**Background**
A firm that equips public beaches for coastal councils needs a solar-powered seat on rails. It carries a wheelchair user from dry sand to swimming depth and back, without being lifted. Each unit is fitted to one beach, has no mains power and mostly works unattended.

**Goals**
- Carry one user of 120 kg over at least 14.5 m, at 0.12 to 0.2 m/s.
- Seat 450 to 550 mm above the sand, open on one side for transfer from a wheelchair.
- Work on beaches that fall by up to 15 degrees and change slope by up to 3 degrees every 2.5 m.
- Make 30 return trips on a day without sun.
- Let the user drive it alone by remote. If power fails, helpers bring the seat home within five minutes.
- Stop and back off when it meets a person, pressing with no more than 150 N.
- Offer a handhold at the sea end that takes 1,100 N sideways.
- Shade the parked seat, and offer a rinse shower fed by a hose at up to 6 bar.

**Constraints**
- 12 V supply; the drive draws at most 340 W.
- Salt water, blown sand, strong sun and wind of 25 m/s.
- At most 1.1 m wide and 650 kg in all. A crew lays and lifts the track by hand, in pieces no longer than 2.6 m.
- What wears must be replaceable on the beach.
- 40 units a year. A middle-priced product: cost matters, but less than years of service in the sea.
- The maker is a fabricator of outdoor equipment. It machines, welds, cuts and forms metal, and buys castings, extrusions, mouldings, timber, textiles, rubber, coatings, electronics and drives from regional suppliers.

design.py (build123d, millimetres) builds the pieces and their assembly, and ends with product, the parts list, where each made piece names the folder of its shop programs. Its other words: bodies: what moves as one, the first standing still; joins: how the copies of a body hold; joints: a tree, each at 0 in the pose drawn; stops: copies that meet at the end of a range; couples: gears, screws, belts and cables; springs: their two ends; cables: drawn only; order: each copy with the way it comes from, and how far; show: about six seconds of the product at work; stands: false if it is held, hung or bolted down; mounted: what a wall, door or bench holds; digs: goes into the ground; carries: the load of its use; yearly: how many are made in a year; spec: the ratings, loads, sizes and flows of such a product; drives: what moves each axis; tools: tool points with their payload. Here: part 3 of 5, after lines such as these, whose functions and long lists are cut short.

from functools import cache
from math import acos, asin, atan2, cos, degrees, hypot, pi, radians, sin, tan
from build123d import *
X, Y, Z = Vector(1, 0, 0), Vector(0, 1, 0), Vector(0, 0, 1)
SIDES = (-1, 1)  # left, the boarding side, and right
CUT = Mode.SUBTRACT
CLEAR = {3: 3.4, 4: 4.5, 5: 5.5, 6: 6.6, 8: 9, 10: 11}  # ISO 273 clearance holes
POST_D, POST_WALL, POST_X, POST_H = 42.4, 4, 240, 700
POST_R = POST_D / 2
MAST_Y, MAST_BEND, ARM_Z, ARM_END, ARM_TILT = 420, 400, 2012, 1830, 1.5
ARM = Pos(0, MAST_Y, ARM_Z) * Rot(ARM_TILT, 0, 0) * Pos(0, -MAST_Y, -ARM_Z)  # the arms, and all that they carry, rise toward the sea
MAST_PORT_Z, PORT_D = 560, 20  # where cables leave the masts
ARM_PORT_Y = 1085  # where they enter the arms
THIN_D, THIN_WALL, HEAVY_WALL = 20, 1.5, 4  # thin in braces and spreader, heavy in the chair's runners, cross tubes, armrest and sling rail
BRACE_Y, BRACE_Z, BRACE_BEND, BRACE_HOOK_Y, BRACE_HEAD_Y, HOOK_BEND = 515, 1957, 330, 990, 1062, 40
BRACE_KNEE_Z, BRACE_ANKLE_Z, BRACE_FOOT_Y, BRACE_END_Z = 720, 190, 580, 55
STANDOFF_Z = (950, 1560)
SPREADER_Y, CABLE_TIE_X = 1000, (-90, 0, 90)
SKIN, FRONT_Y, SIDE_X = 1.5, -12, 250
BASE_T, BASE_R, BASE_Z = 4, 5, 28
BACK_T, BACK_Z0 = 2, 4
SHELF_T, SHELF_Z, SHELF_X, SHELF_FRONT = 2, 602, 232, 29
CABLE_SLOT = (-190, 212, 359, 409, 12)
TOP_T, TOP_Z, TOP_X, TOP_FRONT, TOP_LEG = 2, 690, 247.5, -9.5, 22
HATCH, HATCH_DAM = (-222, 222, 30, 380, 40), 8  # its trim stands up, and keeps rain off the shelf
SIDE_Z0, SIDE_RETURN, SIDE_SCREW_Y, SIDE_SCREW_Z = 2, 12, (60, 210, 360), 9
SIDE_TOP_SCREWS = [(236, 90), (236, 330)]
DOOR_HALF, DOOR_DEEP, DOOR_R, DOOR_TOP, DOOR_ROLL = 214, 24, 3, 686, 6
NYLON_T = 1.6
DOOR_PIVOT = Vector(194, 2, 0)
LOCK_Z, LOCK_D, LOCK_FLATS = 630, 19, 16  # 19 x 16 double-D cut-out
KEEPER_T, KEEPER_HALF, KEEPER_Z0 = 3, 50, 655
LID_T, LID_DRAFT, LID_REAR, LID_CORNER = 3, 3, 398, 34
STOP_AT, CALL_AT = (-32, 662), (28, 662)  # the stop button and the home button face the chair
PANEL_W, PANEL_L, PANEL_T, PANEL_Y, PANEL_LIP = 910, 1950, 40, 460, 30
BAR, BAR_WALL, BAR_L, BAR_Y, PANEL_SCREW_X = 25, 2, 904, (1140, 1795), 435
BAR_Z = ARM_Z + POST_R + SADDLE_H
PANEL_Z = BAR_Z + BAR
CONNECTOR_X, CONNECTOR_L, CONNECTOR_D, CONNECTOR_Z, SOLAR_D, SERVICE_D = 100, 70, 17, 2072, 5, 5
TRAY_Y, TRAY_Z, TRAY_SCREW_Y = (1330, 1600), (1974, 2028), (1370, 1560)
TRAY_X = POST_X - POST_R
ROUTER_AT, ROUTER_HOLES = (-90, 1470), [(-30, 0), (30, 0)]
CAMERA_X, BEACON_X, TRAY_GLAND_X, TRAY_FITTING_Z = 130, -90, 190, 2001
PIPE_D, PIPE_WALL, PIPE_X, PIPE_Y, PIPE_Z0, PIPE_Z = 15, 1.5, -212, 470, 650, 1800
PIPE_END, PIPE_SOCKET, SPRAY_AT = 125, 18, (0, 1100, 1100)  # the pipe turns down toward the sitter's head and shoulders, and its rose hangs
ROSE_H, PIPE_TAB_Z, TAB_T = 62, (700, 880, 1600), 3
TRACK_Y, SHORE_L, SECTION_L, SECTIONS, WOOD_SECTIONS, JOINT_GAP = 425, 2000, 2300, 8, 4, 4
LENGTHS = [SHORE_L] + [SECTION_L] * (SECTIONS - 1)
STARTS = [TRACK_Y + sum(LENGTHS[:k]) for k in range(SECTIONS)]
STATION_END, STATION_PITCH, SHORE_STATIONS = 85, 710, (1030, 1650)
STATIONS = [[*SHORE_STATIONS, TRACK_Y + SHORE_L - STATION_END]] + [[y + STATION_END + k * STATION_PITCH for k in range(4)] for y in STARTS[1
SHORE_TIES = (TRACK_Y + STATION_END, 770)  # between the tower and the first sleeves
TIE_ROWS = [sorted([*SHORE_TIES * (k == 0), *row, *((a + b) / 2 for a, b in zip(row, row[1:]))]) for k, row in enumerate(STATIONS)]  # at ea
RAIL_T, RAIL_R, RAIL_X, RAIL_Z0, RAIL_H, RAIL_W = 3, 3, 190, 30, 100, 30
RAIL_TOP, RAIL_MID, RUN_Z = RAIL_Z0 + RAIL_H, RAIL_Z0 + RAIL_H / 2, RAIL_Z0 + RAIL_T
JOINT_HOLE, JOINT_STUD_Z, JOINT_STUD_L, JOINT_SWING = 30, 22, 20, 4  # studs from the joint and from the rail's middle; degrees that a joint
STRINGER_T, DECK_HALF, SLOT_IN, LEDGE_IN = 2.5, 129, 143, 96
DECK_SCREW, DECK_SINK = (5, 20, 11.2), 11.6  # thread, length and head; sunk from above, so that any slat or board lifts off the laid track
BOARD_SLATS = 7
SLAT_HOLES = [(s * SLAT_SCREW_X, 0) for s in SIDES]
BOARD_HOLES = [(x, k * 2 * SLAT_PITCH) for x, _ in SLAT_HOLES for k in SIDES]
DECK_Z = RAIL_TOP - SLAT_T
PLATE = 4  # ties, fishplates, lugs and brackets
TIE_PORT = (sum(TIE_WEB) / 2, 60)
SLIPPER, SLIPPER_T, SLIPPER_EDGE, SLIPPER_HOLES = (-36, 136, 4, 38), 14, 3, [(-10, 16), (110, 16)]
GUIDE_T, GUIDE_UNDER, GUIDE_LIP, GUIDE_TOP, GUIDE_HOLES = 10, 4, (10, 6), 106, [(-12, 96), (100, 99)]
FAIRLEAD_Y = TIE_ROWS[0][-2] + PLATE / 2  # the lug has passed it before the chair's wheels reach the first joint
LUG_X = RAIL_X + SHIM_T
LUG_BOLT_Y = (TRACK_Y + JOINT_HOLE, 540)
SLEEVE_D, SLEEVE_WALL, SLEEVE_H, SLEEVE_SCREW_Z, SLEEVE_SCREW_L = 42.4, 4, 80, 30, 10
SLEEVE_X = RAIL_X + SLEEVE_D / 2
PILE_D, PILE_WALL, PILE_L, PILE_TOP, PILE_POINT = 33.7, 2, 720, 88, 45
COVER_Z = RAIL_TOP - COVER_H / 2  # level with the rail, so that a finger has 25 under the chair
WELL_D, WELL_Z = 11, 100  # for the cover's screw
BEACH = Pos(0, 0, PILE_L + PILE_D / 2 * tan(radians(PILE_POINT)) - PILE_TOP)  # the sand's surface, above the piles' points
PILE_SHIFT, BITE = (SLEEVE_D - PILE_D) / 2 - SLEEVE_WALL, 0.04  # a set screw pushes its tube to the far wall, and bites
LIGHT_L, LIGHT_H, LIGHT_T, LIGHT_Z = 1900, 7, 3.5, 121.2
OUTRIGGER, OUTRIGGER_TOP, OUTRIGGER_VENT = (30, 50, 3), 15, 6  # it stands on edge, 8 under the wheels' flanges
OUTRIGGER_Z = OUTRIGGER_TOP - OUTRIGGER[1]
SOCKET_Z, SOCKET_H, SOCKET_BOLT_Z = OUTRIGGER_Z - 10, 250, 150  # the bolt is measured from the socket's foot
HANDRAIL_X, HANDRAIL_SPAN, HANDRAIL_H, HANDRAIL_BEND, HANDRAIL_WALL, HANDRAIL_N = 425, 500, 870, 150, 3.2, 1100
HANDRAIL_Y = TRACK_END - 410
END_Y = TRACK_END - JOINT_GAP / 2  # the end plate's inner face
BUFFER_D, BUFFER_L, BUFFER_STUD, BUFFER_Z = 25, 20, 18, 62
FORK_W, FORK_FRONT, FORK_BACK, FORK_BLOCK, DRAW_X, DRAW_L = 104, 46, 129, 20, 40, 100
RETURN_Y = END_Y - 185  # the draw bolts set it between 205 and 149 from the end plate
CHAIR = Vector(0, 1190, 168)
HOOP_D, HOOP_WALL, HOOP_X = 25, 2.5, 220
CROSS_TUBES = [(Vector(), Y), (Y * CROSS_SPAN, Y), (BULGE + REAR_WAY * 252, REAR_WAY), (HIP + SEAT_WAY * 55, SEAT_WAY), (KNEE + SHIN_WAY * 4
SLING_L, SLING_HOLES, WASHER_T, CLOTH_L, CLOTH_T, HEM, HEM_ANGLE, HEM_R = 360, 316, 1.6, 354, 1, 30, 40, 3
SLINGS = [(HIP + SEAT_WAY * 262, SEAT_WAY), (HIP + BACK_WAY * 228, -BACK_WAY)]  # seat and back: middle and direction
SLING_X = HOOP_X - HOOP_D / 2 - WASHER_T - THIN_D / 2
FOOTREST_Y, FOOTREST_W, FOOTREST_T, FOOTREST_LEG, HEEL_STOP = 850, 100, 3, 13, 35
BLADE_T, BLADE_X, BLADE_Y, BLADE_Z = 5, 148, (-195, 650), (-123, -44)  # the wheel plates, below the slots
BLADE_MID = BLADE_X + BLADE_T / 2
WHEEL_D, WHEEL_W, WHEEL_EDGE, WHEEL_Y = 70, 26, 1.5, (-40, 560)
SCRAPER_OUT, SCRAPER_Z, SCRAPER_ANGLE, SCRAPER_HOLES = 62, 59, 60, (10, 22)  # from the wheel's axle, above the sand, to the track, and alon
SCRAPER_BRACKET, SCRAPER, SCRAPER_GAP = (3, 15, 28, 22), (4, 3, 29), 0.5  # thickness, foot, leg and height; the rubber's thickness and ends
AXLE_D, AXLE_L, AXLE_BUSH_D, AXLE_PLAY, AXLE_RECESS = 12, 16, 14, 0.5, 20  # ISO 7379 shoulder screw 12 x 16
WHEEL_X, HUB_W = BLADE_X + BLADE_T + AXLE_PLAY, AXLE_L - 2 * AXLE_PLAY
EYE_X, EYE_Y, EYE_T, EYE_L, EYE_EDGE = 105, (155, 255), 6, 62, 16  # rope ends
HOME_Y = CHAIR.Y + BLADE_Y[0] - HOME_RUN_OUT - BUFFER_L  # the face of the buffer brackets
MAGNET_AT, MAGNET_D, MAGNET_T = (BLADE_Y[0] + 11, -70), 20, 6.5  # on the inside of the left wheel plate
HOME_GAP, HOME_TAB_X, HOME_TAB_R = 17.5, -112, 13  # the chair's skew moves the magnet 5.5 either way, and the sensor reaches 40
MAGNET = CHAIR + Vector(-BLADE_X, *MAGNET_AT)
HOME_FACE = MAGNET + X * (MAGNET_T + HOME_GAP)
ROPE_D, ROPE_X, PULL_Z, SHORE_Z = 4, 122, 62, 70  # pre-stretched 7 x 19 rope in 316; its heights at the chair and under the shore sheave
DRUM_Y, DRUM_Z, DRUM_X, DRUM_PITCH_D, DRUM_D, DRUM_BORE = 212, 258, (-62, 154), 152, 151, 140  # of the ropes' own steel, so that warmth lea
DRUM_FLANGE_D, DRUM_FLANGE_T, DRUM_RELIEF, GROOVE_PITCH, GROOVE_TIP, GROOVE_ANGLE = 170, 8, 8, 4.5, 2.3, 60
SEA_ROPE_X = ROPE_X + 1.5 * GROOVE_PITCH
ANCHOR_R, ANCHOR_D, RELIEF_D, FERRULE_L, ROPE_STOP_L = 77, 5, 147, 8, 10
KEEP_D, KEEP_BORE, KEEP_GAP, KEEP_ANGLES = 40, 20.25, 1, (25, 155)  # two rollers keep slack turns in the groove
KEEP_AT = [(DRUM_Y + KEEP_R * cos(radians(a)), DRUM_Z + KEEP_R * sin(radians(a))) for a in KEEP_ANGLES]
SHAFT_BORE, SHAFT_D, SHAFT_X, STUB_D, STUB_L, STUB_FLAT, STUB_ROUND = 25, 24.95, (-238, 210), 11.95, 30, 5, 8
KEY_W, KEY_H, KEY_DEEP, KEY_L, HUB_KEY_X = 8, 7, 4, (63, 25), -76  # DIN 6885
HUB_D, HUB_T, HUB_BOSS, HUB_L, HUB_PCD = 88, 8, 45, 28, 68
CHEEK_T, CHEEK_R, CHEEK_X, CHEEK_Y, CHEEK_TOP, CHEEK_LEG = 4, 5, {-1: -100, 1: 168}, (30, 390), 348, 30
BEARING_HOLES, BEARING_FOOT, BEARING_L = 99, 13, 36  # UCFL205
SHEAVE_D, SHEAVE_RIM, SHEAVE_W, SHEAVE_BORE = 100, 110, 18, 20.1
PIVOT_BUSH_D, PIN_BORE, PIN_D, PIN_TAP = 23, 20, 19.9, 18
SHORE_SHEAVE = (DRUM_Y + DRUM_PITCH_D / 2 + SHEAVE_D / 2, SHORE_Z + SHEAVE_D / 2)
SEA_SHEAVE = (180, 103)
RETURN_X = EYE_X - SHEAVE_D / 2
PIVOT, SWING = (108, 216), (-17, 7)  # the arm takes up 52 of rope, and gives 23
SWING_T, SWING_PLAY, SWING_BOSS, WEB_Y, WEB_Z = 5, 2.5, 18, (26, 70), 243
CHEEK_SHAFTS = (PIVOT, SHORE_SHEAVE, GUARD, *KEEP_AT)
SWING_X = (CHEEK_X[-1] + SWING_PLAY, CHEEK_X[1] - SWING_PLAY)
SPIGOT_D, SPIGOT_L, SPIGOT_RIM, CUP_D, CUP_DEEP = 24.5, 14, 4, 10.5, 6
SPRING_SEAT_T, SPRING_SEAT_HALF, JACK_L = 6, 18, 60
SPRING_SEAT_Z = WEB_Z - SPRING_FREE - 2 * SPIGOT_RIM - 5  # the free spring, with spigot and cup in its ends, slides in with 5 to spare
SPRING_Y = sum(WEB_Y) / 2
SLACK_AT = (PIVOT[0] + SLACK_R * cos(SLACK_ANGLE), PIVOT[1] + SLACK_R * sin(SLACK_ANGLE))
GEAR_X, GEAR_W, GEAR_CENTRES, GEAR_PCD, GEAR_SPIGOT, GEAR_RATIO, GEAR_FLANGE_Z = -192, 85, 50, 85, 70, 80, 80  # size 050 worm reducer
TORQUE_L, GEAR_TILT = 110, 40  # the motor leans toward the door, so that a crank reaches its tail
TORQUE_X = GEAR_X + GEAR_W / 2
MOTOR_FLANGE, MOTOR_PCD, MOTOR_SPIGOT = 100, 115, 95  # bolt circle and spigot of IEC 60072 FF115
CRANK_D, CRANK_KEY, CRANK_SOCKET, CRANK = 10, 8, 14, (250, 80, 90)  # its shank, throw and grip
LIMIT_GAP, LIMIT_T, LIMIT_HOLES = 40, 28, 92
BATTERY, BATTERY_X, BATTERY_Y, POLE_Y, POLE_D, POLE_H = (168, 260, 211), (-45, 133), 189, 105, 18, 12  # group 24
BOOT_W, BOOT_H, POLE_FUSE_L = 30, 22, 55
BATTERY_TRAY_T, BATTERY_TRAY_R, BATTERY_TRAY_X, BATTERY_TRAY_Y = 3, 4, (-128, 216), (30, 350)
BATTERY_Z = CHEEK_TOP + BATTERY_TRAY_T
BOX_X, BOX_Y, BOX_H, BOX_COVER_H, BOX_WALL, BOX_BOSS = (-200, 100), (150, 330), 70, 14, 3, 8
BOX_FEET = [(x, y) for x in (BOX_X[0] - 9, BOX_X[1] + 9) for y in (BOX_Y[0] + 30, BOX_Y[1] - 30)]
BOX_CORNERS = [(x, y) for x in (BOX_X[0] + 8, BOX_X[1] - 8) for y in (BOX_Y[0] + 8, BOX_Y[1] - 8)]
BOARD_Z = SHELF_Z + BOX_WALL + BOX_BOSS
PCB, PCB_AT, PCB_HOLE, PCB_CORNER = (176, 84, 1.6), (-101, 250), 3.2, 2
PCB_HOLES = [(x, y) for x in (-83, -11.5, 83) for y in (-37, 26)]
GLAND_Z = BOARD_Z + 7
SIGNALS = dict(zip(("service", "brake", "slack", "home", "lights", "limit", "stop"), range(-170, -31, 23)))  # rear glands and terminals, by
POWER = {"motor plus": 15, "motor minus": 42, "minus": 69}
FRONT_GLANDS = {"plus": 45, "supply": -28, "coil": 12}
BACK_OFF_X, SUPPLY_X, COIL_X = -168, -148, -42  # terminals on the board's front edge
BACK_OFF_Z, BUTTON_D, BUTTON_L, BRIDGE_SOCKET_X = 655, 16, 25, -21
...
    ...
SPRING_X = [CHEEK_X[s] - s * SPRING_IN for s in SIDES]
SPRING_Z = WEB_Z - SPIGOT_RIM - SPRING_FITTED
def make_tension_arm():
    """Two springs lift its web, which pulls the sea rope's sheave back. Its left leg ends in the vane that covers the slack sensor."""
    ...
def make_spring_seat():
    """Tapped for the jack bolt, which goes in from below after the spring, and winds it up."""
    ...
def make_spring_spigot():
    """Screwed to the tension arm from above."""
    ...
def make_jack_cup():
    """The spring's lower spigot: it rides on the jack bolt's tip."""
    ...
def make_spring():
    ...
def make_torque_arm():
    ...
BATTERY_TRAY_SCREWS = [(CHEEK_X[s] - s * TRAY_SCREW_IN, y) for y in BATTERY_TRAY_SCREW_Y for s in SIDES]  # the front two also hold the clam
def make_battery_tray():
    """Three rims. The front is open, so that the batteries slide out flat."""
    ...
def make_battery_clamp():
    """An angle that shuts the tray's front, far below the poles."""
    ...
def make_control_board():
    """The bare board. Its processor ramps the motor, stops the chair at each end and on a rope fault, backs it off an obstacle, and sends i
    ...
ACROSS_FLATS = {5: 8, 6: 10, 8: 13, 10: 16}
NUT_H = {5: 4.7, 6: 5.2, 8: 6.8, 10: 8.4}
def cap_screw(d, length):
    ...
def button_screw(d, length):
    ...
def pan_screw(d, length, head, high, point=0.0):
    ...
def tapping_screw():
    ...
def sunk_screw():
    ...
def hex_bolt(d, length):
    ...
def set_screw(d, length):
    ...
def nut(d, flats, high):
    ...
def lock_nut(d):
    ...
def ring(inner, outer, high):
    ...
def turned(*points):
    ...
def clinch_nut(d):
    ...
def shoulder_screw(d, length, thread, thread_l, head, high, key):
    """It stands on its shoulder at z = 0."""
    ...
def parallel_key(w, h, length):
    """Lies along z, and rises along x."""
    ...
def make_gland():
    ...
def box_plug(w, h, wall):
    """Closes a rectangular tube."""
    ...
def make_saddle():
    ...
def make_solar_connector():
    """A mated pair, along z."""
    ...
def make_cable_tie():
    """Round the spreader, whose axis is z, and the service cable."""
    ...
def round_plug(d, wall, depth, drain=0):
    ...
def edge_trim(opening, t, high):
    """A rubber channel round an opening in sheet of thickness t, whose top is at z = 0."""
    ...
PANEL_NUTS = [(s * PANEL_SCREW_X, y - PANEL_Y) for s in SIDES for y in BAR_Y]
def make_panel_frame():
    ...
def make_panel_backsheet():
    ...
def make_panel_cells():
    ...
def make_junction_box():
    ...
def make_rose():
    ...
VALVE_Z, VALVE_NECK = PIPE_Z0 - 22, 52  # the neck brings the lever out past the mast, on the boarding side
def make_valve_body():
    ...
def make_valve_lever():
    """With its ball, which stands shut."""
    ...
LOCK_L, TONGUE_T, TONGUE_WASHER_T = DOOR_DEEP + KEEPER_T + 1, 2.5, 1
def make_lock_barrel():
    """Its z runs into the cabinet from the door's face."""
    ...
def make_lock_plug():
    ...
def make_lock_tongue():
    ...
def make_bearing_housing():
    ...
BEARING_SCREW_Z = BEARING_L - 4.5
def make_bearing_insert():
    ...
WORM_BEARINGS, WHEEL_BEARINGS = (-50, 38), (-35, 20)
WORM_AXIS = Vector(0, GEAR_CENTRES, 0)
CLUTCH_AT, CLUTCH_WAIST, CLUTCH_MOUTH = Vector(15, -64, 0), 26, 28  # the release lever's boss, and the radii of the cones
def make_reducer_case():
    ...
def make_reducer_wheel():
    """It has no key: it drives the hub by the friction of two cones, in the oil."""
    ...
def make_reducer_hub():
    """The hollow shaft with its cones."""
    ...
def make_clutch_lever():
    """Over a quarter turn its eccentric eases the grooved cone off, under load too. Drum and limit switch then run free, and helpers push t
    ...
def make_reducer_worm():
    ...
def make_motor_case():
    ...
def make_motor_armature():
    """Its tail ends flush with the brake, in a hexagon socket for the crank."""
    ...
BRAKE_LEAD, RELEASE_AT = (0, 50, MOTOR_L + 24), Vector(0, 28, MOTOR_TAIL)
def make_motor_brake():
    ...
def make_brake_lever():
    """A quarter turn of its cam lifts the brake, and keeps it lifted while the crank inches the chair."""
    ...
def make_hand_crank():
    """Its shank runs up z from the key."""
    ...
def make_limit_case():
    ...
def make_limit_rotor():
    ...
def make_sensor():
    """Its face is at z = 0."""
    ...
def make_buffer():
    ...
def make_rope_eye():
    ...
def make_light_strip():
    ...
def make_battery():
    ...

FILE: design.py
def pole_boot(length):
    """A pole's clamp in its rubber cover, which reaches along x."""
    with BuildPart() as boot:
        with BuildSketch():
            window(-BOOT_W / 2, length - BOOT_W / 2, -BOOT_W / 2, BOOT_W / 2, 6)
        extrude(amount=BOOT_H)
        fillet(boot.edges().group_by(Axis.Z)[-1], 3)
        bore((0, 0, 0), Z, POLE_D, POLE_H)
    return boot.part


def make_battery_plug():
    """Its nose, at y = 0, is keyed by a rib."""
    w, length, h = PLUG
    with BuildPart() as plug:
        with BuildSketch(Plane.XZ):
            RectangleRounded(w, h, 2)
            window(-3, 3, 0, h / 2 + 2)
        extrude(amount=length)
    return plug.part


FOOT_T = 3


def unit(size, feet, hole=CLEAR[4]):
    """A closed case that stands on lugs."""
    with BuildPart() as case:
        with BuildSketch():
            RectangleRounded(*size[:2], 4)
        extrude(amount=size[2])
        chamfer(case.edges().group_by(Axis.Z)[-1], 1.5)
        with BuildSketch():
            for x, y in feet:
                with Locations((x, y)):
                    RectangleRounded(*((22, 12) if abs(x) > size[0] / 2 else (12, 22)), 4)
            holes(feet, hole)
        extrude(amount=FOOT_T)
    return case.part


def make_isolator():
    with BuildPart() as switch:
        add(unit(ISOLATOR, ISOLATOR_HOLES))
        rod((0, 0, ISOLATOR[2]), Z, 40, 6)
        block(-20, 20, -4, 4, ISOLATOR[2], ISOLATOR[2] + 22)
    return switch.part


def make_battery_socket():
    with BuildPart() as socket:
        add(unit(INLET, INLET_HOLES))
        with Locations(*[(s * PLUG_PITCH / 2, PLUG_IN - INLET[1] / 2, PLUG_Z - SHELF_Z) for s in SIDES]):
            add(make_battery_plug(), mode=CUT)
    return socket.part


ROUTER = (90, 66, 28)


def make_router():
    with BuildPart() as router:
        with BuildSketch():
            RectangleRounded(*ROUTER[:2], 4)
        extrude(amount=ROUTER[2])
        chamfer(router.edges().group_by(Axis.Z)[-1], 1.5)
        for at in ROUTER_HOLES:
            bore((*at, 0), Z, 4, 8)
    return router.part


def make_remote():
    with BuildPart() as remote:
        with BuildSketch():
            RectangleRounded(42, 74, 12)
        extrude(amount=16)
        fillet(remote.edges().group_by(Axis.Z)[-1], 4)
        for s in SIDES:
            rod((s * 9, 12, 16), Z, 14, 2)
    return remote.part


BOARD_SCREWS = shifted(PCB_AT, PCB_HOLES)
MODULE_SCREWS = shifted(BRIDGE_AT, BRIDGE_HOLES) + shifted(CONVERTER_AT, CONVERTER_HOLES)
GLANDS = [(Vector(x, BOX_Y[1], GLAND_Z - SHELF_Z), Y) for x in (*SIGNALS.values(), *POWER.values())] + [(Vector(x, BOX_Y[0], GLAND_Z - SHELF_Z), -Y) for x in FRONT_GLANDS.values()]


def make_control_box():
    (x0, x1), (y0, y1), t = BOX_X, BOX_Y, BOX_WALL
    with BuildPart() as box:
        with BuildSketch():
            window(x0, x1, y0, y1, 7)
        extrude(amount=BOX_H)
        with BuildSketch():
            with Locations(*BOX_FEET):
                RectangleRounded(22, 16, 4)
            holes(BOX_FEET, CLEAR[4])
        extrude(amount=FOOT_T)
        with BuildSketch(Plane.XY.offset(t)):
            window(x0 + t, x1 - t, y0 + t, y1 - t, 4)
            holes(BOX_CORNERS, 15)
        extrude(amount=BOX_H, mode=CUT)
        for x, y in BOARD_SCREWS + MODULE_SCREWS:
            rod((x, y, t), Z, 7, BOX_BOSS)
            bore((x, y, t), Z, 3, BOX_BOSS)
        for x, y in BOX_CORNERS:
            bore((x, y, BOX_H), -Z, 4, 14)
        for at, out in GLANDS:
            bore(at, -out, 12.2, t)
        bore((BACK_OFF_X, y0, BACK_OFF_Z - SHELF_Z), Y, BUTTON_D + 0.2, t)
    return box.part


def make_box_cover():
    (x0, x1), (y0, y1), t = BOX_X, BOX_Y, BOX_WALL
    with BuildPart() as cover:
        with BuildSketch():
            window(x0, x1, y0, y1, 7)
            holes(BOX_CORNERS, CLEAR[4])
        extrude(amount=BOX_COVER_H)
        with BuildSketch():
            window(x0 + t, x1 - t, y0 + t, y1 - t, 4)
            holes(BOX_CORNERS, 15)
        extrude(amount=BOX_COVER_H - t, mode=CUT)
    return cover.part


STOP_BLOCK = 40


def make_stop_button():
    return turned((0, -STOP_BLOCK), (10.5, -STOP_BLOCK), (10.5, -14), (11, -14), (11, 0), (15, 0), (15, 8), (9, 8), (9, 14), (20, 14), (20, 22), (14, 28), (0, 30))


def make_push_button():
    r = BUTTON_D / 2
    return turned((0, -BUTTON_L), (r - 0.5, -BUTTON_L), (r - 0.5, -12), (r, -12), (r, 0), (r + 2, 0), (r + 2, 3), (r - 2, 3), (r - 2, 6), (0, 6))


FITTING_STUD = 12


def tray_fitting(d, length):
    """A round case on a hollow M12 stud."""
    return turned((0, -FITTING_STUD), (6, -FITTING_STUD), (6, 0), (d / 2, 0), (d / 2, length - 8), (d / 2 - 8, length), (0, length))


# ---- Where the copies stand
def pair(place):
    return [place(s) for s in SIDES]


def facing(side):
    """Turns a right-hand piece round for the left."""
    return Rot(0, 0, 90 - 90 * side)


def flipped(side):
    return Rot(0, 90 - 90 * side, 0)

def on_drum(x, way=1):
    return aim((x, DRUM_Y, DRUM_Z), X * way, Y * way)


def on_chair(at, way, side=1):
    """The place whose y runs along way on the right and against it on the left, with x outward."""
    return aim(CHAIR + at, X.cross(way), X * side)


MIDDLES = [y + length / 2 for y, length in zip(STARTS, LENGTHS)]
SLEEVES = [(k, s, y) for k, row in enumerate(STATIONS) for y in row for s in SIDES]
PILES = [(k, s, y) for k, row in enumerate(STATIONS) for y in row[-3::2] for s in SIDES]
TIES = [(k, y) for k, row in enumerate(TIE_ROWS) for y in row]
GUIDES = [(k, y + PLATE / 2) for k, y in TIES if any(abs(y - joint) == STATION_END for joint in STARTS[1:])]
SLATS = [(k, MIDDLES[k] + y) for k in range(WOOD_SECTIONS) for y in slat_rows(LENGTHS[k])]
BOARDS = [(k, MIDDLES[k] + y) for k in range(WOOD_SECTIONS, SECTIONS) for y in slat_rows(SECTION_L)[BOARD_SLATS // 2::BOARD_SLATS]]
DECK_SCREWS = [(k, x, y) for k, y in SLATS for x, _ in SLAT_HOLES] + [(k, x, y + dy) for k, y in BOARDS for x, dy in BOARD_HOLES]
SLIPPER_Y = [row[0] + PLATE / 2 for row in STATIONS]
STUDS = [(k + min(end, 0), s, STARTS[k] + end * JOINT_HOLE, RAIL_MID + up * JOINT_STUD_Z) for k in range(1, SECTIONS) for s in SIDES for end in SIDES for up in SIDES]
LUG_BOLTS = [(s, y) for s in SIDES for y in LUG_BOLT_Y]
OUTRIGGER_Y = [HANDRAIL_Y + s * HANDRAIL_SPAN / 2 for s in SIDES]
SOCKETS = [(s, y) for s in SIDES for y in OUTRIGGER_Y]
SLEEVE_GRIPS = [aim((s * SLEEVE_X, y, RAIL_Z0 + SLEEVE_SCREW_Z), X * s) for _, s, y in PILES]
SOCKET_BOLTS = [aim((s * HANDRAIL_X, y, SOCKET_Z + SOCKET_BOLT_Z), Y * (1 if y > HANDRAIL_Y else -1)) for s, y in SOCKETS]
GRUB_OUT = PILE_D / 2 - PILE_SHIFT - BITE + SLEEVE_SCREW_L
BUFFERS = [aim((s * BLADE_MID, y, BUFFER_Z), way) for y, way in ((HOME_Y, Y), (END_Y, -Y)) for s in SIDES]
FORK_Z = [PULL_Z - PIN_LENGTHS["return"] / 2 - PLATE, PULL_Z + PIN_LENGTHS["return"] / 2]
WHEELS = [aim(CHAIR + (s * WHEEL_X, y, z), X * s) for y, z in AXLES for s in SIDES]
SLING_RAILS = [on_chair(at + X * s * SLING_X, way, s) for at, way in SLINGS for s in SIDES]
SLING_ENDS = [aim(CHAIR + at + X * s * SLING_X + way * k * SLING_L / 2, way * k) for at, way in SLINGS for s in SIDES for k in SIDES]
CRADLES = [on_chair(at + way * (k * SLING_HOLES / 2) + X * s * SLING_X, way, s) for at, way in SLINGS for k in SIDES for s in SIDES]
SLING_FIXINGS = [(s, CHAIR + at) for at in SLING_SCREWS for s in SIDES]
SCRAPER_FEET = [(s, k, Vector(s * (BLADE_X + BLADE_T), CHAIR.Y + y + k * SCRAPER_OUT, SCRAPER_Z)) for k, y in zip(SIDES, WHEEL_Y) for s in SIDES]
SCRAPER_BRACKETS = [aim(at, Z * s * k, X * s) for s, k, at in SCRAPER_FEET]
SCRAPER_FACES = [place * Location(SCRAPER_FACE) for place in SCRAPER_BRACKETS]
SCRAPER_WAYS = [place.z_axis.direction for place in SCRAPER_FACES]
EYES = [Vector(EYE_X, CHAIR.Y + y, PULL_Z) for y in EYE_Y]
SHEAVES = [aim((ROPE_X - SHEAVE_W / 2, *SHORE_SHEAVE), X), aim((SEA_ROPE_X - SHEAVE_W / 2, *SEA_SHEAVE), X), Pos(RETURN_X, RETURN_Y, PULL_Z - SHEAVE_W / 2)]
CHEEK_OUT = {s: CHEEK_X[s] + s * CHEEK_T for s in SIDES}
BEARINGS = pair(lambda s: on_drum(CHEEK_OUT[s], s))
BEARING_BOLTS = [(s, DRUM_Y + k * BEARING_HOLES / 2) for s in SIDES for k in SIDES]
SHAFT_SCREWS = [aim((CHEEK_OUT[s], *at), X * s) for at in CHEEK_SHAFTS for s in SIDES] + [aim((x, *SEA_SHEAVE), X * s) for s, x in zip(SIDES, SWING_X)]
GEAR_AT, HUB_X = Pos(GEAR_X, DRUM_Y, DRUM_Z), DRUM_X[0] - HUB_L
CASE_AT, LIMIT_X = GEAR_AT * Rot(GEAR_TILT, 0, 0), CHEEK_OUT[1] + LIMIT_GAP
WORM_AT, CLUTCH = CASE_AT * Pos(WORM_AXIS), CASE_AT * Pos(CLUTCH_AT)
MOTOR_AT, MOTOR_WAY, MOTOR_BACK = WORM_AT * Pos(0, 0, GEAR_FLANGE_Z), Z.rotate(Axis.X, GEAR_TILT), Y.rotate(Axis.X, GEAR_TILT)
CUP_Z = SPRING_Z - SPIGOT_RIM
LIMIT_FIXINGS = [DRUM_Z + s * LIMIT_HOLES / 2 for s in SIDES]
SLACK_FACE = SWING_X[0] - 2
BATTERY_TOP = BATTERY_Z + BATTERY[2]
LOCK = aim((0, FRONT_Y, LOCK_Z), Y, X)
STOP, CALL = (aim((x, MAST_Y + BACK_T, z), Y) for x, z in (STOP_AT, CALL_AT))
PANEL = ARM * Pos(0, PANEL_Y, PANEL_Z)
CONNECTORS = pair(lambda s: ARM * aim((CONNECTOR_X, ARM_PORT_Y - s * (CONNECTOR_D + 1) / 2, CONNECTOR_Z), X))
VALVE = Pos(PIPE_X, PIPE_Y, VALVE_Z)
ROSE = aim(PIPE_CORNER + PIPE_WAY * (PIPE_END + ROSE_H - PIPE_SOCKET), -PIPE_WAY)
FITTINGS = [ARM * aim((x, TRAY_Y[1], TRAY_FITTING_Z), Y) for x in (CAMERA_X, BEACON_X)]
PLUG_X, PLUG_Y = [INLET_AT[0] + s * PLUG_PITCH / 2 for s in SIDES], INLET_AT[1] - INLET[1] / 2 + PLUG_IN
BACK_OFF = aim((BACK_OFF_X, BOX_Y[0], BACK_OFF_Z), -Y)
CRANK_AT = aim((-228, 40, BASE_Z + CRANK_D / 2), Y, X)  # it lies on the pan, under the reducer
TRAY_GLAND = ARM * aim((TRAY_GLAND_X, TRAY_Y[0], TRAY_FITTING_Z), -Y)
SEALS = [(aim(at + Z * SHELF_Z, out), BOX_WALL) for at, out in GLANDS] + [(TRAY_GLAND, SKIN)]  # each gland, and the wall that it passes
BAR_BOLTS = [(s * POST_X, y) for y in BAR_Y for s in SIDES]
ROUTER_Z = TRAY_Z[0] + SKIN
PORTS = [(Vector(s * POST_X, MAST_Y, MAST_PORT_Z) + port_way(s) * POST_R, port_way(s)) for s in SIDES] + [(raised(s * TRAY_X, ARM_PORT_Y, ARM_Z), -X * s) for s in SIDES]
PORTS += [(Vector(TIE_PORT[0], y - PLATE / 2, TIE_PORT[1]), -Y) for y in SHORE_TIES]
TUBE_ENDS = [ARM * aim((s * POST_X, ARM_END, ARM_Z), Y) for s in SIDES] + [Pos(s * POST_X, 0, POST_H) for s in SIDES]

if __name__ == "__main__":
    door_post, standoff, track_lug, side_panel, side_sign, panel_bar, mast_tab = make_door_post(), make_standoff(), make_track_lug(), make_side_panel(), make_side_sign(), make_panel_bar(), make_mast_tab()
    shore_rail, sea_rail, shore_stringer, sea_stringer, tie, fishplate = make_shore_rail(), make_rail(), make_shore_stringer(), make_stringer(), make_tie(), make_fishplate()
    sleeve, pile, cover, slat, deck_board, slipper, buffer_bracket = make_sleeve(), make_pile(), make_cover(), make_slat(), make_deck_board(), make_slipper(), make_buffer_bracket()
    end_rail, outrigger, outrigger_lug, handrail, fork_plate = make_end_rail(), make_outrigger(), make_outrigger_lug(), make_handrail(), make_fork_plate()
    hoop_top, hoop_runner, cross_tube, wheel_plate, sling_rail, cloth = make_hoop_top(), make_hoop_runner(), make_cross_tube(), make_wheel_plate(), make_sling_rail(), make_cloth()
    wheel, roller, sheave, cheek_shaft, spring_seat, spring = make_wheel(), make_roller(), make_sheave(), make_cheek_shaft(), make_spring_seat(), make_spring()
    tapping, m4, m6, m8, nut6, nut8, nut10 = tapping_screw(), button_screw(4, 8), cap_screw(6, 12), cap_screw(8, 20), lock_nut(6), lock_nut(8), lock_nut(10)
    joint_bolt, tray_screw, grub, grub6, sling_screw = button_screw(8, 20), button_screw(4, 6), set_screw(8, SLEEVE_SCREW_L), set_screw(6, 6), button_screw(6, 45)
    bar_bolt, hub_screw, gear_screw, draw_bolt, spigot_bolt, jack_bolt = cap_screw(6, 65), cap_screw(8, 16), cap_screw(8, 16), hex_bolt(10, DRAW_L), cap_screw(8, 16), hex_bolt(10, JACK_L)
    shim, guide, stud, lug_nut, scraper_bracket, scraper = make_lug_shim(), make_rope_guide(), turned((0, 0), (4, 0), (4, JOINT_STUD_L), (0, JOINT_STUD_L)), nut(8, 13, NUT_H[8]), make_scraper_bracket(), make_scraper()
    drum_flange, rope_roller, spigot, clamp_screw, connector, cable_tie = make_drum_flange(), make_rope_roller(), make_spring_spigot(), cap_screw(6, 16), make_solar_connector(), make_cable_tie()
    pole_fuse, minus_boot, battery_plug, hem_tape = pole_boot(POLE_FUSE_L), pole_boot(BOOT_W), make_battery_plug(), make_hem_tape()
    clinch4, clinch6, sleeve_nut, gland_nut, washer = clinch_nut(4), clinch_nut(6), nut(8, 13, 4), nut(12, 17, 5), ring(6.4, 12, WASHER_T)
    bearing_bolt, eye_bolt, limit_screw, m3, cover_screw = hex_bolt(10, 30), hex_bolt(6, 20), cap_screw(4, 50), pan_screw(3, 8, 5.6, 2.4), pan_screw(4, 25, 8, 3.1)
    nylon, limit_spacer = ring(6.4, 12, NYLON_T), ring(4.3, 10, LIMIT_GAP)
    axle, pivot_screw = shoulder_screw(AXLE_D, AXLE_L, 10, 16, 18, 9, 6), shoulder_screw(6, 6, 5, 9.5, 10, 4.5, 3)
    wheel_bush = ring(AXLE_D + 0.2, AXLE_BUSH_D, HUB_W)
    pivot_bush = turned((PIN_BORE / 2, -2), (15, -2), (15, 0), (PIVOT_BUSH_D / 2, 0), (PIVOT_BUSH_D / 2, 7), (PIN_BORE / 2, 7))
    grommet = turned((3, -1.5), (6.5, -1.5), (6.5, 0), (5, 0), (5, BACK_T), (6.5, BACK_T), (6.5, BACK_T + 1.5), (3, BACK_T + 1.5))
    bar_plug, sling_plug, gland, buffer, rope_eye, light_strip = box_plug(BAR, BAR, BAR_WALL), round_plug(THIN_D, HEAVY_WALL, 10), make_gland(), make_buffer(), make_rope_eye(), make_light_strip()
    housing, insert, sensor, thin_nut, battery, fuse_holder = make_bearing_housing(), make_bearing_insert(), make_sensor(), nut(12, 17, 4), make_battery(), unit(FUSE, FUSE_HOLES)
    wheel_bearing, worm_bearing, saddle = ring(40, 68, 15), ring(25, 47, 12), make_saddle()
    tube_plug, foot_plug, brace_plug = round_plug(POST_D, POST_WALL, 14), round_plug(POST_D, POST_WALL, 14, 6), round_plug(THIN_D, THIN_WALL, 10)
    handrail_socket, socket_bolt, sling_cradle, deck_screw, jack_cup = make_handrail_socket(), button_screw(8, 55), make_sling_cradle(), sunk_screw(), make_jack_cup()
    push_button, button_nut, jack_nut = make_push_button(), nut(BUTTON_D, 19, 3), nut(10, ACROSS_FLATS[10], NUT_H[10])
    port_grommet = turned((7, -6.5), (PORT_D / 2 + 0.02, -6.5), (PORT_D / 2 + 0.02, 0), (12, 0), (12, 2), (7, 2))
    assembly = Compound(children=[
        BEACH * make_base_pan(),  # Base pan-1
        *[BEACH * place * clinch6 for place in screw_places(FOOT_SCREWS, BASE_Z - BASE_T, -Z)],  # Foot nut
        *[BEACH * Pos(s * POST_X, 0, 0) * door_post for s in SIDES],  # Door post
        BEACH * Pos(-POST_X, MAST_Y, 0) * make_left_mast(),  # Left mast-1
        BEACH * Pos(POST_X, MAST_Y, 0) * make_right_mast(),  # Right mast-1
        BEACH * Pos(-POST_X, MAST_Y, 0) * make_left_brace(),  # Left brace-1
        BEACH * Pos(POST_X, MAST_Y, 0) * make_right_brace(),  # Right brace-1
        *[BEACH * Pos(s * POST_X, (MAST_Y + BRACE_Y) / 2, z) * Rot(0, 0, 90) * standoff for z in STANDOFF_Z for s in SIDES],  # Stand-off
        BEACH * ARM * Pos(0, SPREADER_Y, ARM_Z) * Rot(90, 0, 0) * make_spreader(),  # Spreader-1
        BEACH * Pos(0, MAST_Y, 0) * make_back_panel(),  # Back panel-1
        BEACH * Pos(0, 0, SHELF_Z) * make_shelf(),  # Shelf-1
        *[BEACH * place * clinch4 for place in screw_places(SHELF_SCREWS, SHELF_Z - SHELF_T, -Z)],  # Shelf nut
        BEACH * Pos(0, 0, SHELF_Z) * edge_trim(CABLE_SLOT, SHELF_T, 1.5),  # Slot trim-1
        BEACH * Pos(0, 0, TOP_Z) * make_top_frame(),  # Top frame-1
        *[BEACH * aim(at + Z * TOP_Z, -out) * clinch4 for at, out in lid_screws(-TOP_T)],  # Lid nut
        BEACH * Pos(0, 0, TOP_Z) * edge_trim(HATCH, TOP_T, HATCH_DAM),  # Hatch trim-1
        BEACH * Pos(0, FRONT_Y + DOOR_DEEP, KEEPER_Z0) * make_keeper(),  # Keeper-1
        *[BEACH * Pos(s * LUG_X, TRACK_LUG_Y, RAIL_MID) * flipped(s) * track_lug for s in SIDES],  # Track lug
        *[BEACH * Pos(s * RAIL_X, LUG_BOLT_Y[0], RAIL_MID) * flipped(s) * shim for s in SIDES],  # Lug shim
        *[BEACH * Pos(s * SIDE_X, MAST_Y / 2, 0) * facing(s) * side_panel for s in SIDES],  # Side panel
        *[BEACH * Pos(s * SIDE_X, MAST_Y / 2, 0) * facing(s) * side_sign for s in SIDES],  # Side sign
        *[BEACH * aim((s * SIDE_X, y, SIDE_SCREW_Z), X * s) * m4 for s in SIDES for y in SIDE_SCREW_Y],  # Side screw
        *[BEACH * Pos(s * x, y, TOP_Z) * tapping for s in SIDES for x, y in SIDE_TOP_SCREWS],  # Top screw
        BEACH * Pos(0, FRONT_Y, 0) * make_door(),  # Door-1
        BEACH * Pos(0, FRONT_Y, 0) * make_door_sign(),  # Door sign-1
        *[BEACH * aim(DOOR_PIVOT + Z * z, way) * pivot_screw for z, way in ((BASE_Z, Z), (TOP_Z - TOP_T, -Z))],  # Door pivot
        BEACH * Pos(DOOR_PIVOT + Z * BASE_Z) * nylon,  # Door washer-1
        BEACH * Pos(DOOR_PIVOT + Z * TOP_Z) * lock_nut(5),  # Pivot nut-1
        BEACH * aim(DOOR_PIVOT + Z * (BASE_Z - BASE_T), -Z) * nut(5, 8, 2.5),  # Pan nut-1
        BEACH * LOCK * make_lock_barrel(),  # Lock barrel-1
        BEACH * LOCK * make_lock_plug(),  # Lock plug-1
        BEACH * LOCK * make_lock_tongue(),  # Lock tongue-1
        BEACH * LOCK * Pos(0, 0, SKIN) * nut(LOCK_D, 22, 4),  # Lock nut-1
        BEACH * LOCK * Pos(0, 0, LOCK_L + TONGUE_T) * ring(4.3, 12, TONGUE_WASHER_T),  # Tongue washer-1
        BEACH * LOCK * Pos(0, 0, LOCK_L + TONGUE_T + TONGUE_WASHER_T) * button_screw(4, 10),  # Tongue screw-1
        BEACH * Pos(0, 0, TOP_Z) * make_lid(),  # Lid-1
        *[BEACH * aim(at + Z * TOP_Z, out) * m4 for at, out in lid_screws(LID_T + BITE)],  # Lid screw
        *[BEACH * ARM * Pos(x, y, BAR_Z) * saddle for x, y in BAR_BOLTS],  # Saddle
        *[BEACH * ARM * Pos(0, y, BAR_Z) * panel_bar for y in BAR_Y],  # Panel bar
        *[BEACH * ARM * aim((s * BAR_L / 2, y, BAR_Z + BAR / 2), X * s, Y) * bar_plug for y in BAR_Y for s in SIDES],  # Bar plug
        *[BEACH * ARM * place * bar_bolt for place in screw_places(BAR_BOLTS, BAR_Z + BAR_WALL)],  # Bar bolt
        *[BEACH * ARM * place * nut6 for place in screw_places(BAR_BOLTS, ARM_Z - POST_R, -Z)],  # Bar nut
        *[BEACH * place * tube_plug for place in TUBE_ENDS],  # Tube plug
        *[BEACH * place * foot_plug for place in screw_places(CORNERS, 0, -Z)],  # Foot plug
        *[BEACH * aim((s * BRACE_FOOT_X, BRACE_FOOT_Y, BRACE_END_Z), -Z) * brace_plug for s in SIDES],  # Brace plug
        *[BEACH * aim(*port) * port_grommet for port in PORTS],  # Port grommet
        BEACH * PANEL * make_panel_frame(),  # Panel frame-1
        BEACH * PANEL * make_panel_backsheet(),  # Panel backsheet-1
        BEACH * PANEL * make_panel_cells(),  # Panel cells-1
        BEACH * PANEL * make_junction_box(),  # Junction box-1
        *[BEACH * place * connector for place in CONNECTORS],  # Solar connector
        *[BEACH * ARM * aim((x, SPREADER_Y, ARM_Z), X, Y) * cable_tie for x in CABLE_TIE_X],  # Cable tie
        *[BEACH * ARM * place * m6 for place in screw_places(shifted((0, PANEL_Y), PANEL_NUTS), PANEL_Z - BAR_WALL, -Z)],  # Panel screw
        BEACH * ARM * Pos(0, TRAY_MID, TRAY_Z[0]) * make_service_tray(),  # Service tray-1
        *[BEACH * ARM * aim((s * (TRAY_X - SKIN), y, ARM_Z), -X * s) * tray_screw for s in SIDES for y in TRAY_SCREW_Y],  # Tray screw
        BEACH * ARM * Pos(*ROUTER_AT, ROUTER_Z) * make_router(),  # Router-1
        *[BEACH * ARM * place * m4 for place in screw_places(shifted(ROUTER_AT, ROUTER_HOLES), TRAY_Z[0], -Z)],  # Router screw
        BEACH * FITTINGS[0] * tray_fitting(36, 70),  # Camera-1
        BEACH * FITTINGS[1] * tray_fitting(46, 40),  # Beacon-1
        *[BEACH * place * Pos(0, 0, -SKIN - 4) * thin_nut for place in FITTINGS],  # Fitting nut
        BEACH * Pos(PIPE_X, PIPE_Y, PIPE_Z0) * make_shower_pipe(),  # Shower pipe-1
        *[BEACH * aim((-POST_X, MAST_Y, z), Z, MAST_TO_PIPE) * mast_tab for z in PIPE_TAB_Z],  # Mast tab
        BEACH * ROSE * make_rose(),  # Shower rose-1
        BEACH * VALVE * make_valve_body(),  # Valve body-1
        BEACH * VALVE * make_valve_lever(),  # Valve lever-1
        *[BEACH * Pos(s * RAIL_X, MIDDLES[0], RAIL_MID) * flipped(s) * shore_rail for s in SIDES],  # Shore rail
        *[BEACH * Pos(s * RAIL_X, y, RAIL_MID) * flipped(s) * sea_rail for y in MIDDLES[1:-1] for s in SIDES],  # Rail
        *[BEACH * Pos(s * RAIL_X, MIDDLES[-1], RAIL_MID) * flipped(s) * end_rail for s in SIDES],  # End rail
        *[BEACH * Pos(s * DECK_HALF, MIDDLES[0], DECK_Z) * facing(s) * shore_stringer for s in SIDES],  # Shore stringer
        *[BEACH * Pos(s * DECK_HALF, y, DECK_Z) * facing(s) * sea_stringer for y in MIDDLES[1:] for s in SIDES],  # Stringer
        *[BEACH * Pos(0, y, 0) * tie for _, y in TIES],  # Tie
        *[BEACH * Pos(s * RAIL_X, y, RAIL_MID) * flipped(s) * fishplate for y in STARTS[1:] for s in SIDES],  # Fishplate
        *[BEACH * aim((s * (LUG_X + PLATE), y, RAIL_MID), X * s) * joint_bolt for s, y in LUG_BOLTS],  # Joint bolt
        *[BEACH * aim((s * (RAIL_X - RAIL_T), y, RAIL_MID), -X * s) * lug_nut for s, y in LUG_BOLTS],  # Lug nut
        *[BEACH * aim((s * (RAIL_X - RAIL_T), y, z), X * s) * stud for _, s, y, z in STUDS],  # Joint stud
        *[BEACH * aim((s * (RAIL_X + PLATE), y, z), X * s) * nut8 for _, s, y, z in STUDS],  # Joint nut
        *[BEACH * Pos(s * SLEEVE_X, y, RAIL_Z0) * facing(s) * sleeve for _, s, y in SLEEVES],  # Sleeve
        *[BEACH * Pos(s * (SLEEVE_X - PILE_SHIFT), y, PILE_TOP) * facing(s) * pile for _, s, y in PILES],  # Pile
        *[BEACH * place * Pos(0, 0, SLEEVE_D / 2) * sleeve_nut for place in SLEEVE_GRIPS],  # Sleeve nut
        *[BEACH * place * Pos(0, 0, GRUB_OUT) * grub for place in SLEEVE_GRIPS],  # Sleeve screw
        *[BEACH * aim((s * SLEEVE_X, y, COVER_Z), X * s, Y * s) * cover for _, s, y in SLEEVES],  # Pile cover
        *[BEACH * aim((s * (SLEEVE_X + WELL_FLOOR), y, WELL_Z), X * s) * m4 for _, s, y in SLEEVES],  # Pile cover screw
        *[BEACH * Pos(0, y, DECK_Z) * slat for _, y in SLATS],  # Slat
        *[BEACH * Pos(0, y, DECK_Z) * deck_board for _, y in BOARDS],  # Deck board
        *[BEACH * Pos(x, y, RAIL_TOP - (DECK_SINK - DECK_SCREW[2]) / 2) * deck_screw for _, x, y in DECK_SCREWS],  # Deck screw
        *[BEACH * Pos(0, y, 0) * slipper for y in SLIPPER_Y],  # Slipper
        *[BEACH * aim((x, y - PLATE, z), -Y) * tapping for y in SLIPPER_Y for x, z in SLIPPER_HOLES],  # Slipper screw
        *[BEACH * Pos(0, y, 0) * guide for _, y in GUIDES],  # Rope guide
        *[BEACH * aim((x, y - PLATE, z), -Y) * tapping for _, y in GUIDES for x, z in GUIDE_HOLES],  # Guide screw

        BEACH * Pos(0, FAIRLEAD_Y, 0) * make_fairlead(),  # Fairlead-1
        *[BEACH * aim((x, FAIRLEAD_Y - PLATE, z), -Y) * tapping for x, z in SLIPPER_HOLES],  # Fairlead screw
        *[BEACH * Pos(GROMMETS["lights"][0], y, LIGHT_Z) * light_strip for y in MIDDLES],  # Light strip
        *[BEACH * Pos(s * BLADE_MID, HOME_Y - PLATE / 2, 0) * facing(s) * buffer_bracket for s in SIDES],  # Buffer bracket
        *[BEACH * place * buffer for place in BUFFERS],  # Buffer
        *[BEACH * place * aim((0, 0, -PLATE), -Z) * nut6 for place in BUFFERS],  # Buffer nut
        BEACH * Pos(HOME_TAB_X, HOME_FACE.Y, HOME_FACE.Z) * make_sensor_tab(),  # Sensor tab-1
        *[BEACH * Pos(0, y, OUTRIGGER_Z) * outrigger for y in OUTRIGGER_Y],  # Outrigger
        *[BEACH * Pos(s * RAIL_X, y, OUTRIGGER_TOP) * facing(s) * outrigger_lug for s, y in SOCKETS],  # Outrigger lug
        *[BEACH * Pos(s * HANDRAIL_X, y, SOCKET_Z) * handrail_socket for s, y in SOCKETS],  # Handrail socket
        *[BEACH * Pos(s * HANDRAIL_X, HANDRAIL_Y, SOCKET_Z) * handrail for s in SIDES],  # Handrail
        *[BEACH * place * Pos(0, 0, SLEEVE_D / 2) * socket_bolt for place in SOCKET_BOLTS],  # Socket bolt
        *[BEACH * place * aim((0, 0, -SLEEVE_D / 2), -Z) * nut8 for place in SOCKET_BOLTS],  # Socket nut
        BEACH * Pos(0, END_Y, 0) * make_end_plate(),  # End plate-1
        *[BEACH * Pos(RETURN_X, RETURN_Y, z) * fork_plate for z in FORK_Z],  # Fork plate
        BEACH * Pos(RETURN_X, RETURN_Y + FORK_BACK - FORK_BLOCK / 2, PULL_Z) * make_fork_block(),  # Fork block-1
        *[BEACH * aim((RETURN_X + s * DRAW_X, END_Y + PLATE, PULL_Z), Y) * draw_bolt for s in SIDES],  # Draw bolt
        *[BEACH * aim((RETURN_X + s * DRAW_X, END_Y, PULL_Z), -Y) * nut10 for s in SIDES],  # Draw nut
        BEACH * Pos(RETURN_X, RETURN_Y, FORK_Z[0] + PLATE) * make_return_pin(),  # Return pin-1
        BEACH * Pos(RETURN_X, RETURN_Y, FORK_Z[1] + PLATE) * hex_bolt(10, 40),  # Return bolt-1
        BEACH * aim((RETURN_X, RETURN_Y, FORK_Z[0]), -Z) * nut10,  # Return nut-1
        *[BEACH * Pos(CHAIR + X * s * HOOP_X) * hoop_top for s in SIDES],  # Hoop top
        *[BEACH * Pos(CHAIR + X * s * HOOP_X) * hoop_runner for s in SIDES],  # Hoop runner
        *[BEACH * aim(CHAIR + at, way, X) * cross_tube for at, way in CROSS_TUBES],  # Cross tube
        BEACH * Pos(CHAIR + X * HOOP_X) * make_armrest(),  # Armrest-1
        BEACH * Pos(CHAIR + (0, FOOTREST_Y, HOOP_D / 2)) * make_footrest(),  # Footrest-1
        *[BEACH * Pos(CHAIR + X * s * BLADE_MID) * wheel_plate for s in SIDES],  # Wheel plate
        BEACH * aim(MAGNET, X) * ring(4.3, MAGNET_D, MAGNET_T),  # Home magnet-1
        BEACH * aim(MAGNET + X * MAGNET_T, X) * button_screw(4, 10),  # Magnet screw-1
        BEACH * Pos(EYE_X, CHAIR.Y, PULL_Z + EYE_T / 2) * make_rope_lug(),  # Rope lug-1
        *[BEACH * place * scraper_bracket for place in SCRAPER_BRACKETS],  # Scraper bracket
        *[BEACH * aim((place * Pos(sum(SCRAPER_HOLES) / 2, 0, 0)).position, Z, way.cross(Z)) * scraper for place, way in zip(SCRAPER_FACES, SCRAPER_WAYS)],  # Scraper
        *[BEACH * place * Pos(along, 0, SCRAPER[0]) * m4 for place in SCRAPER_FACES for along in SCRAPER_HOLES],  # Scraper screw
        *[BEACH * place * sling_cradle for place in CRADLES],  # Sling cradle
        *[BEACH * place * sling_rail for place in SLING_RAILS],  # Sling rail
        *[BEACH * place * sling_plug for place in SLING_ENDS],  # Sling plug
        *[BEACH * on_chair(*sling) * cloth for sling in SLINGS],  # Cloth
        *[BEACH * on_chair(at, way) * Pos(s * HEM_X, 0, HEM_Z) * hem_tape for at, way in SLINGS for s in SIDES],  # Hem tape
        *[BEACH * aim(at + X * s * (HOOP_X - HOOP_D / 2), -X * s) * washer for s, at in SLING_FIXINGS],  # Sling washer
        *[BEACH * aim(at + X * s * (HOOP_X + HOOP_D / 2), X * s) * sling_screw for s, at in SLING_FIXINGS],  # Sling screw
        *[BEACH * place * wheel for place in WHEELS[:4]],  # Wheel
        *[BEACH * place * roller for place in WHEELS[4:]],  # Roller
        *[BEACH * place * wheel_bush for place in WHEELS],  # Wheel bush
        *[BEACH * place * Pos(0, 0, -AXLE_PLAY) * axle for place in WHEELS],  # Axle
        *[BEACH * place * Pos(0, 0, -AXLE_PLAY - BLADE_T) * Rot(180, 0, 0) * nut10 for place in WHEELS],  # Axle nut
        *[BEACH * Pos(at) * facing(s) * rope_eye for s, at in zip(SIDES, EYES)],  # Rope eye
        *[BEACH * Pos(at + Z * (EYE_T / 2 + BLADE_T)) * eye_bolt for at in EYES],  # Eye bolt
        *[BEACH * aim(at - Z * EYE_T / 2, -Z) * nut6 for at in EYES],  # Eye nut
        BEACH * Pos(CHEEK_X[-1], 0, 0) * make_left_cheek(),  # Left cheek-1
        BEACH * Pos(CHEEK_X[1], 0, 0) * make_right_cheek(),  # Right cheek-1
        *[BEACH * place * m6 for place in screw_places(FOOT_SCREWS, BASE_Z + CHEEK_T)],  # Foot screw
        BEACH * on_drum(DRUM_X[0]) * make_drum(),  # Drum-1
        *[BEACH * aim((x, DRUM_Y, DRUM_Z), -X * s, Y) * drum_flange for s, x in zip(SIDES, DRUM_X)],  # Drum flange
        BEACH * on_drum(DRUM_X[0] - FERRULE_L) * Pos(ANCHOR_R, 0, 0) * ring(ROPE_D, 9, FERRULE_L),  # Rope ferrule-1
        BEACH * on_drum(DRUM_X[1]) * Pos(ANCHOR_R, 0, 0) * ring(ROPE_D, 14, ROPE_STOP_L),  # Rope stop-1
        *[BEACH * aim((DRUM_X[0] + DRUM_FLANGE_T + KEEP_GAP, *at), X) * rope_roller for at in KEEP_AT],  # Rope roller
        BEACH * on_drum(HUB_X) * make_hub(),  # Hub-1
        *[BEACH * on_drum(DRUM_X[0] - HUB_T) * aim((*at, 0), -Z) * hub_screw for at in square(HUB_PCD)],  # Hub screw
        BEACH * aim((HUB_X + HUB_SCREW_Z, DRUM_Y, DRUM_Z + SHAFT_D / 2 + 10), Z) * set_screw(8, 10),  # Hub set screw-1
        BEACH * on_drum(SHAFT_X[0]) * make_drum_shaft(),  # Drum shaft-1
        BEACH * on_drum(GEAR_X) * Pos(SHAFT_D / 2 - KEY_DEEP, 0, 0) * parallel_key(KEY_W, KEY_H, KEY_L[0]),  # Reducer key-1
        BEACH * on_drum(HUB_KEY_X) * Pos(SHAFT_D / 2 - KEY_DEEP, 0, 0) * parallel_key(KEY_W, KEY_H, KEY_L[1]),  # Hub key-1
        *[BEACH * place * housing for place in BEARINGS],  # Bearing housing
        *[BEACH * place * insert for place in BEARINGS],  # Bearing insert
        *[BEACH * place * aim((0, SHAFT_D / 2 + 6, BEARING_SCREW_Z), Y) * grub6 for place in BEARINGS],  # Insert screw
        *[BEACH * aim((CHEEK_X[s], y, DRUM_Z), -X * s) * bearing_bolt for s, y in BEARING_BOLTS],  # Bearing bolt
        *[BEACH * aim((CHEEK_OUT[s] + s * BEARING_FOOT, y, DRUM_Z), X * s) * nut10 for s, y in BEARING_BOLTS],  # Bearing nut
        *[BEACH * aim((CHEEK_X[-1], *at), X) * cheek_shaft for at in CHEEK_SHAFTS],  # Cheek shaft
        BEACH * aim((SWING_X[0] + SWING_T, *SEA_SHEAVE), X) * make_swing_shaft(),  # Swing shaft-1
        *[BEACH * place * m8 for place in SHAFT_SCREWS],  # Shaft screw
        *[BEACH * place * sheave for place in SHEAVES],  # Sheave
        BEACH * make_tension_arm(),  # Tension arm-1
        *[BEACH * aim((x, *PIVOT), -X * s) * pivot_bush for s, x in zip(SIDES, SWING_X)],  # Pivot bush
        *[BEACH * Pos(x, SPRING_Y, SPRING_SEAT_Z) * facing(-s) * spring_seat for s, x in zip(SIDES, SPRING_X)],  # Spring seat
        *[BEACH * Pos(x, SPRING_Y, SPRING_Z) * spring for x in SPRING_X],  # Spring
        *[BEACH * aim((x, SPRING_Y, WEB_Z), -Z) * spigot for x in SPRING_X],  # Spring spigot
        *[BEACH * Pos(x, SPRING_Y, WEB_Z + SWING_T) * spigot_bolt for x in SPRING_X],  # Spigot bolt
        *[BEACH * Pos(x, SPRING_Y, CUP_Z) * jack_cup for x in SPRING_X],  # Jack cup
        *[BEACH * aim((x, SPRING_Y, CUP_Z + CUP_DEEP - JACK_L), -Z) * jack_bolt for x in SPRING_X],  # Jack bolt
        *[BEACH * aim((x, SPRING_Y, SPRING_SEAT_Z - SPRING_SEAT_T), -Z) * jack_nut for x in SPRING_X],  # Jack nut
        BEACH * CASE_AT * make_reducer_case(),  # Reducer case-1
        BEACH * GEAR_AT * make_reducer_wheel(),  # Reducer wheel-1
        BEACH * GEAR_AT * make_reducer_hub(),  # Reducer hub-1
        BEACH * CLUTCH * make_clutch_lever(),  # Clutch lever-1
        BEACH * WORM_AT * make_reducer_worm(),  # Reducer worm-1
        *[BEACH * on_drum(GEAR_X + x) * wheel_bearing for x in WHEEL_BEARINGS],  # Reducer bearing
        *[BEACH * WORM_AT * Pos(0, 0, z) * worm_bearing for z in WORM_BEARINGS],  # Worm bearing
        BEACH * MOTOR_AT * make_motor_case(),  # Motor case-1
        BEACH * MOTOR_AT * make_motor_armature(),  # Motor armature-1
        BEACH * MOTOR_AT * make_motor_brake(),  # Motor brake-1
        BEACH * MOTOR_AT * Pos(RELEASE_AT) * make_brake_lever(),  # Brake lever-1
        BEACH * CRANK_AT * make_hand_crank(),  # Hand crank-1
        *[BEACH * MOTOR_AT * Pos(*at, 10) * m8 for at in square(MOTOR_PCD)],  # Motor screw
        BEACH * on_drum(TORQUE_X) * make_torque_arm(),  # Torque arm-1
        *[BEACH * on_drum(TORQUE_X + PLATE) * Pos(*at, 0) * gear_screw for at in square(GEAR_PCD, GEAR_TILT)],  # Reducer screw
        BEACH * on_drum(TORQUE_X + PLATE) * Pos(TORQUE_L, 0, 0) * make_torque_spacer(),  # Torque spacer-1
        BEACH * aim((TORQUE_X, DRUM_Y + TORQUE_L, DRUM_Z), -X) * cap_screw(8, 60),  # Torque bolt-1
        BEACH * aim((CHEEK_X[-1], DRUM_Y + TORQUE_L, DRUM_Z), X) * nut8,  # Torque nut-1
        BEACH * on_drum(LIMIT_X) * make_limit_case(),  # Limit switch case-1
        BEACH * on_drum(LIMIT_X) * make_limit_rotor(),  # Limit switch rotor-1
        *[BEACH * aim((CHEEK_OUT[1], DRUM_Y, z), X) * limit_spacer for z in LIMIT_FIXINGS],  # Limit spacer
        *[BEACH * aim((LIMIT_X + 5, DRUM_Y, z), X) * limit_screw for z in LIMIT_FIXINGS],  # Limit screw
        BEACH * aim((SLACK_FACE, *SLACK_AT), X) * sensor,  # Slack sensor-1
        BEACH * aim(HOME_FACE, -X) * sensor,  # Home sensor-1
        *[BEACH * place * thin_nut for place in (aim((CHEEK_OUT[-1], *SLACK_AT), -X), aim((HOME_TAB_X + PLATE, HOME_FACE.Y, HOME_FACE.Z), X))],  # Sensor nut
        BEACH * Pos(0, 0, BATTERY_Z) * make_battery_tray(),  # Battery tray-1
        *[BEACH * place * m6 for place in screw_places(BATTERY_TRAY_SCREWS[2:], BATTERY_Z)],  # Battery tray screw
        *[BEACH * place * clinch6 for place in screw_places(BATTERY_TRAY_SCREWS, CHEEK_TOP - CHEEK_T, -Z)],  # Battery tray nut
        *[BEACH * Pos(x, BATTERY_Y, BATTERY_Z) * battery for x in BATTERY_X],  # Battery
        *[BEACH * Pos(x, BATTERY_Y - POLE_Y, BATTERY_TOP) * pole_fuse for x in BATTERY_X],  # Pole fuse
        *[BEACH * Pos(x, BATTERY_Y + POLE_Y, BATTERY_TOP) * minus_boot for x in BATTERY_X],  # Pole boot
        *[BEACH * Pos(x, PLUG_Y, PLUG_Z) * battery_plug for x in PLUG_X],  # Battery plug
        BEACH * Pos(*INLET_AT, SHELF_Z) * make_battery_socket(),  # Battery socket-1
        BEACH * Pos(0, 0, BATTERY_Z) * make_battery_clamp(),  # Battery clamp-1
        *[BEACH * place * clamp_screw for place in screw_places(BATTERY_TRAY_SCREWS[:2], BATTERY_Z + BATTERY_TRAY_T)],  # Clamp screw
        BEACH * Pos(0, 0, SHELF_Z) * make_control_box(),  # Control box-1
        BEACH * Pos(0, 0, SHELF_Z + BOX_H) * make_box_cover(),  # Box cover-1
        *[BEACH * place * cover_screw for place in screw_places(BOX_CORNERS, SHELF_Z + BOX_H + BOX_COVER_H)],  # Cover screw
        *[BEACH * place * gland for place, _ in SEALS],  # Gland
        *[BEACH * place * aim((0, 0, -wall), -Z) * gland_nut for place, wall in SEALS],  # Gland nut
        BEACH * BACK_OFF * push_button,  # Back-off button-1
        BEACH * CALL * push_button,  # Home button-1
        *[BEACH * place * Pos(0, 0, -wall - 3) * button_nut for place, wall in ((BACK_OFF, BOX_WALL), (CALL, BACK_T))],  # Button nut
        BEACH * Pos(*PCB_AT, BOARD_Z) * make_control_board(),  # Control board-1
        *[BEACH * place * m3 for place in screw_places(BOARD_SCREWS, BOARD_Z + PCB[2])],  # Board screw
        BEACH * Pos(*BRIDGE_AT, BOARD_Z) * unit(BRIDGE, BRIDGE_HOLES, CLEAR[3]),  # Motor driver-1
        BEACH * Pos(*CONVERTER_AT, BOARD_Z) * unit(CONVERTER, CONVERTER_HOLES, CLEAR[3]),  # Converter-1
        *[BEACH * place * m3 for place in screw_places(MODULE_SCREWS, BOARD_Z + FOOT_T)],  # Module screw
        BEACH * Pos(*CHARGER_AT, SHELF_Z) * unit(CHARGER, CHARGER_HOLES),  # Charge controller-1
        BEACH * Pos(*MAIN_FUSE_AT, SHELF_Z) * fuse_holder,  # Main fuse-1
        BEACH * Pos(*CHARGE_FUSE_AT, SHELF_Z) * Rot(0, 0, 90) * fuse_holder,  # Charge fuse-1
        BEACH * Pos(*ISOLATOR_AT, SHELF_Z) * make_isolator(),  # Isolator-1
        BEACH * Pos(*CONTACTOR_AT, SHELF_Z) * unit(CONTACTOR, CONTACTOR_HOLES),  # Contactor-1
        *[BEACH * place * m4 for place in screw_places(SHELF_SCREWS, SHELF_Z + FOOT_T)],  # Shelf screw
        BEACH * Pos(*REMOTE_AT, SHELF_Z) * make_remote(),  # Remote-1
        BEACH * STOP * make_stop_button(),  # Stop button-1
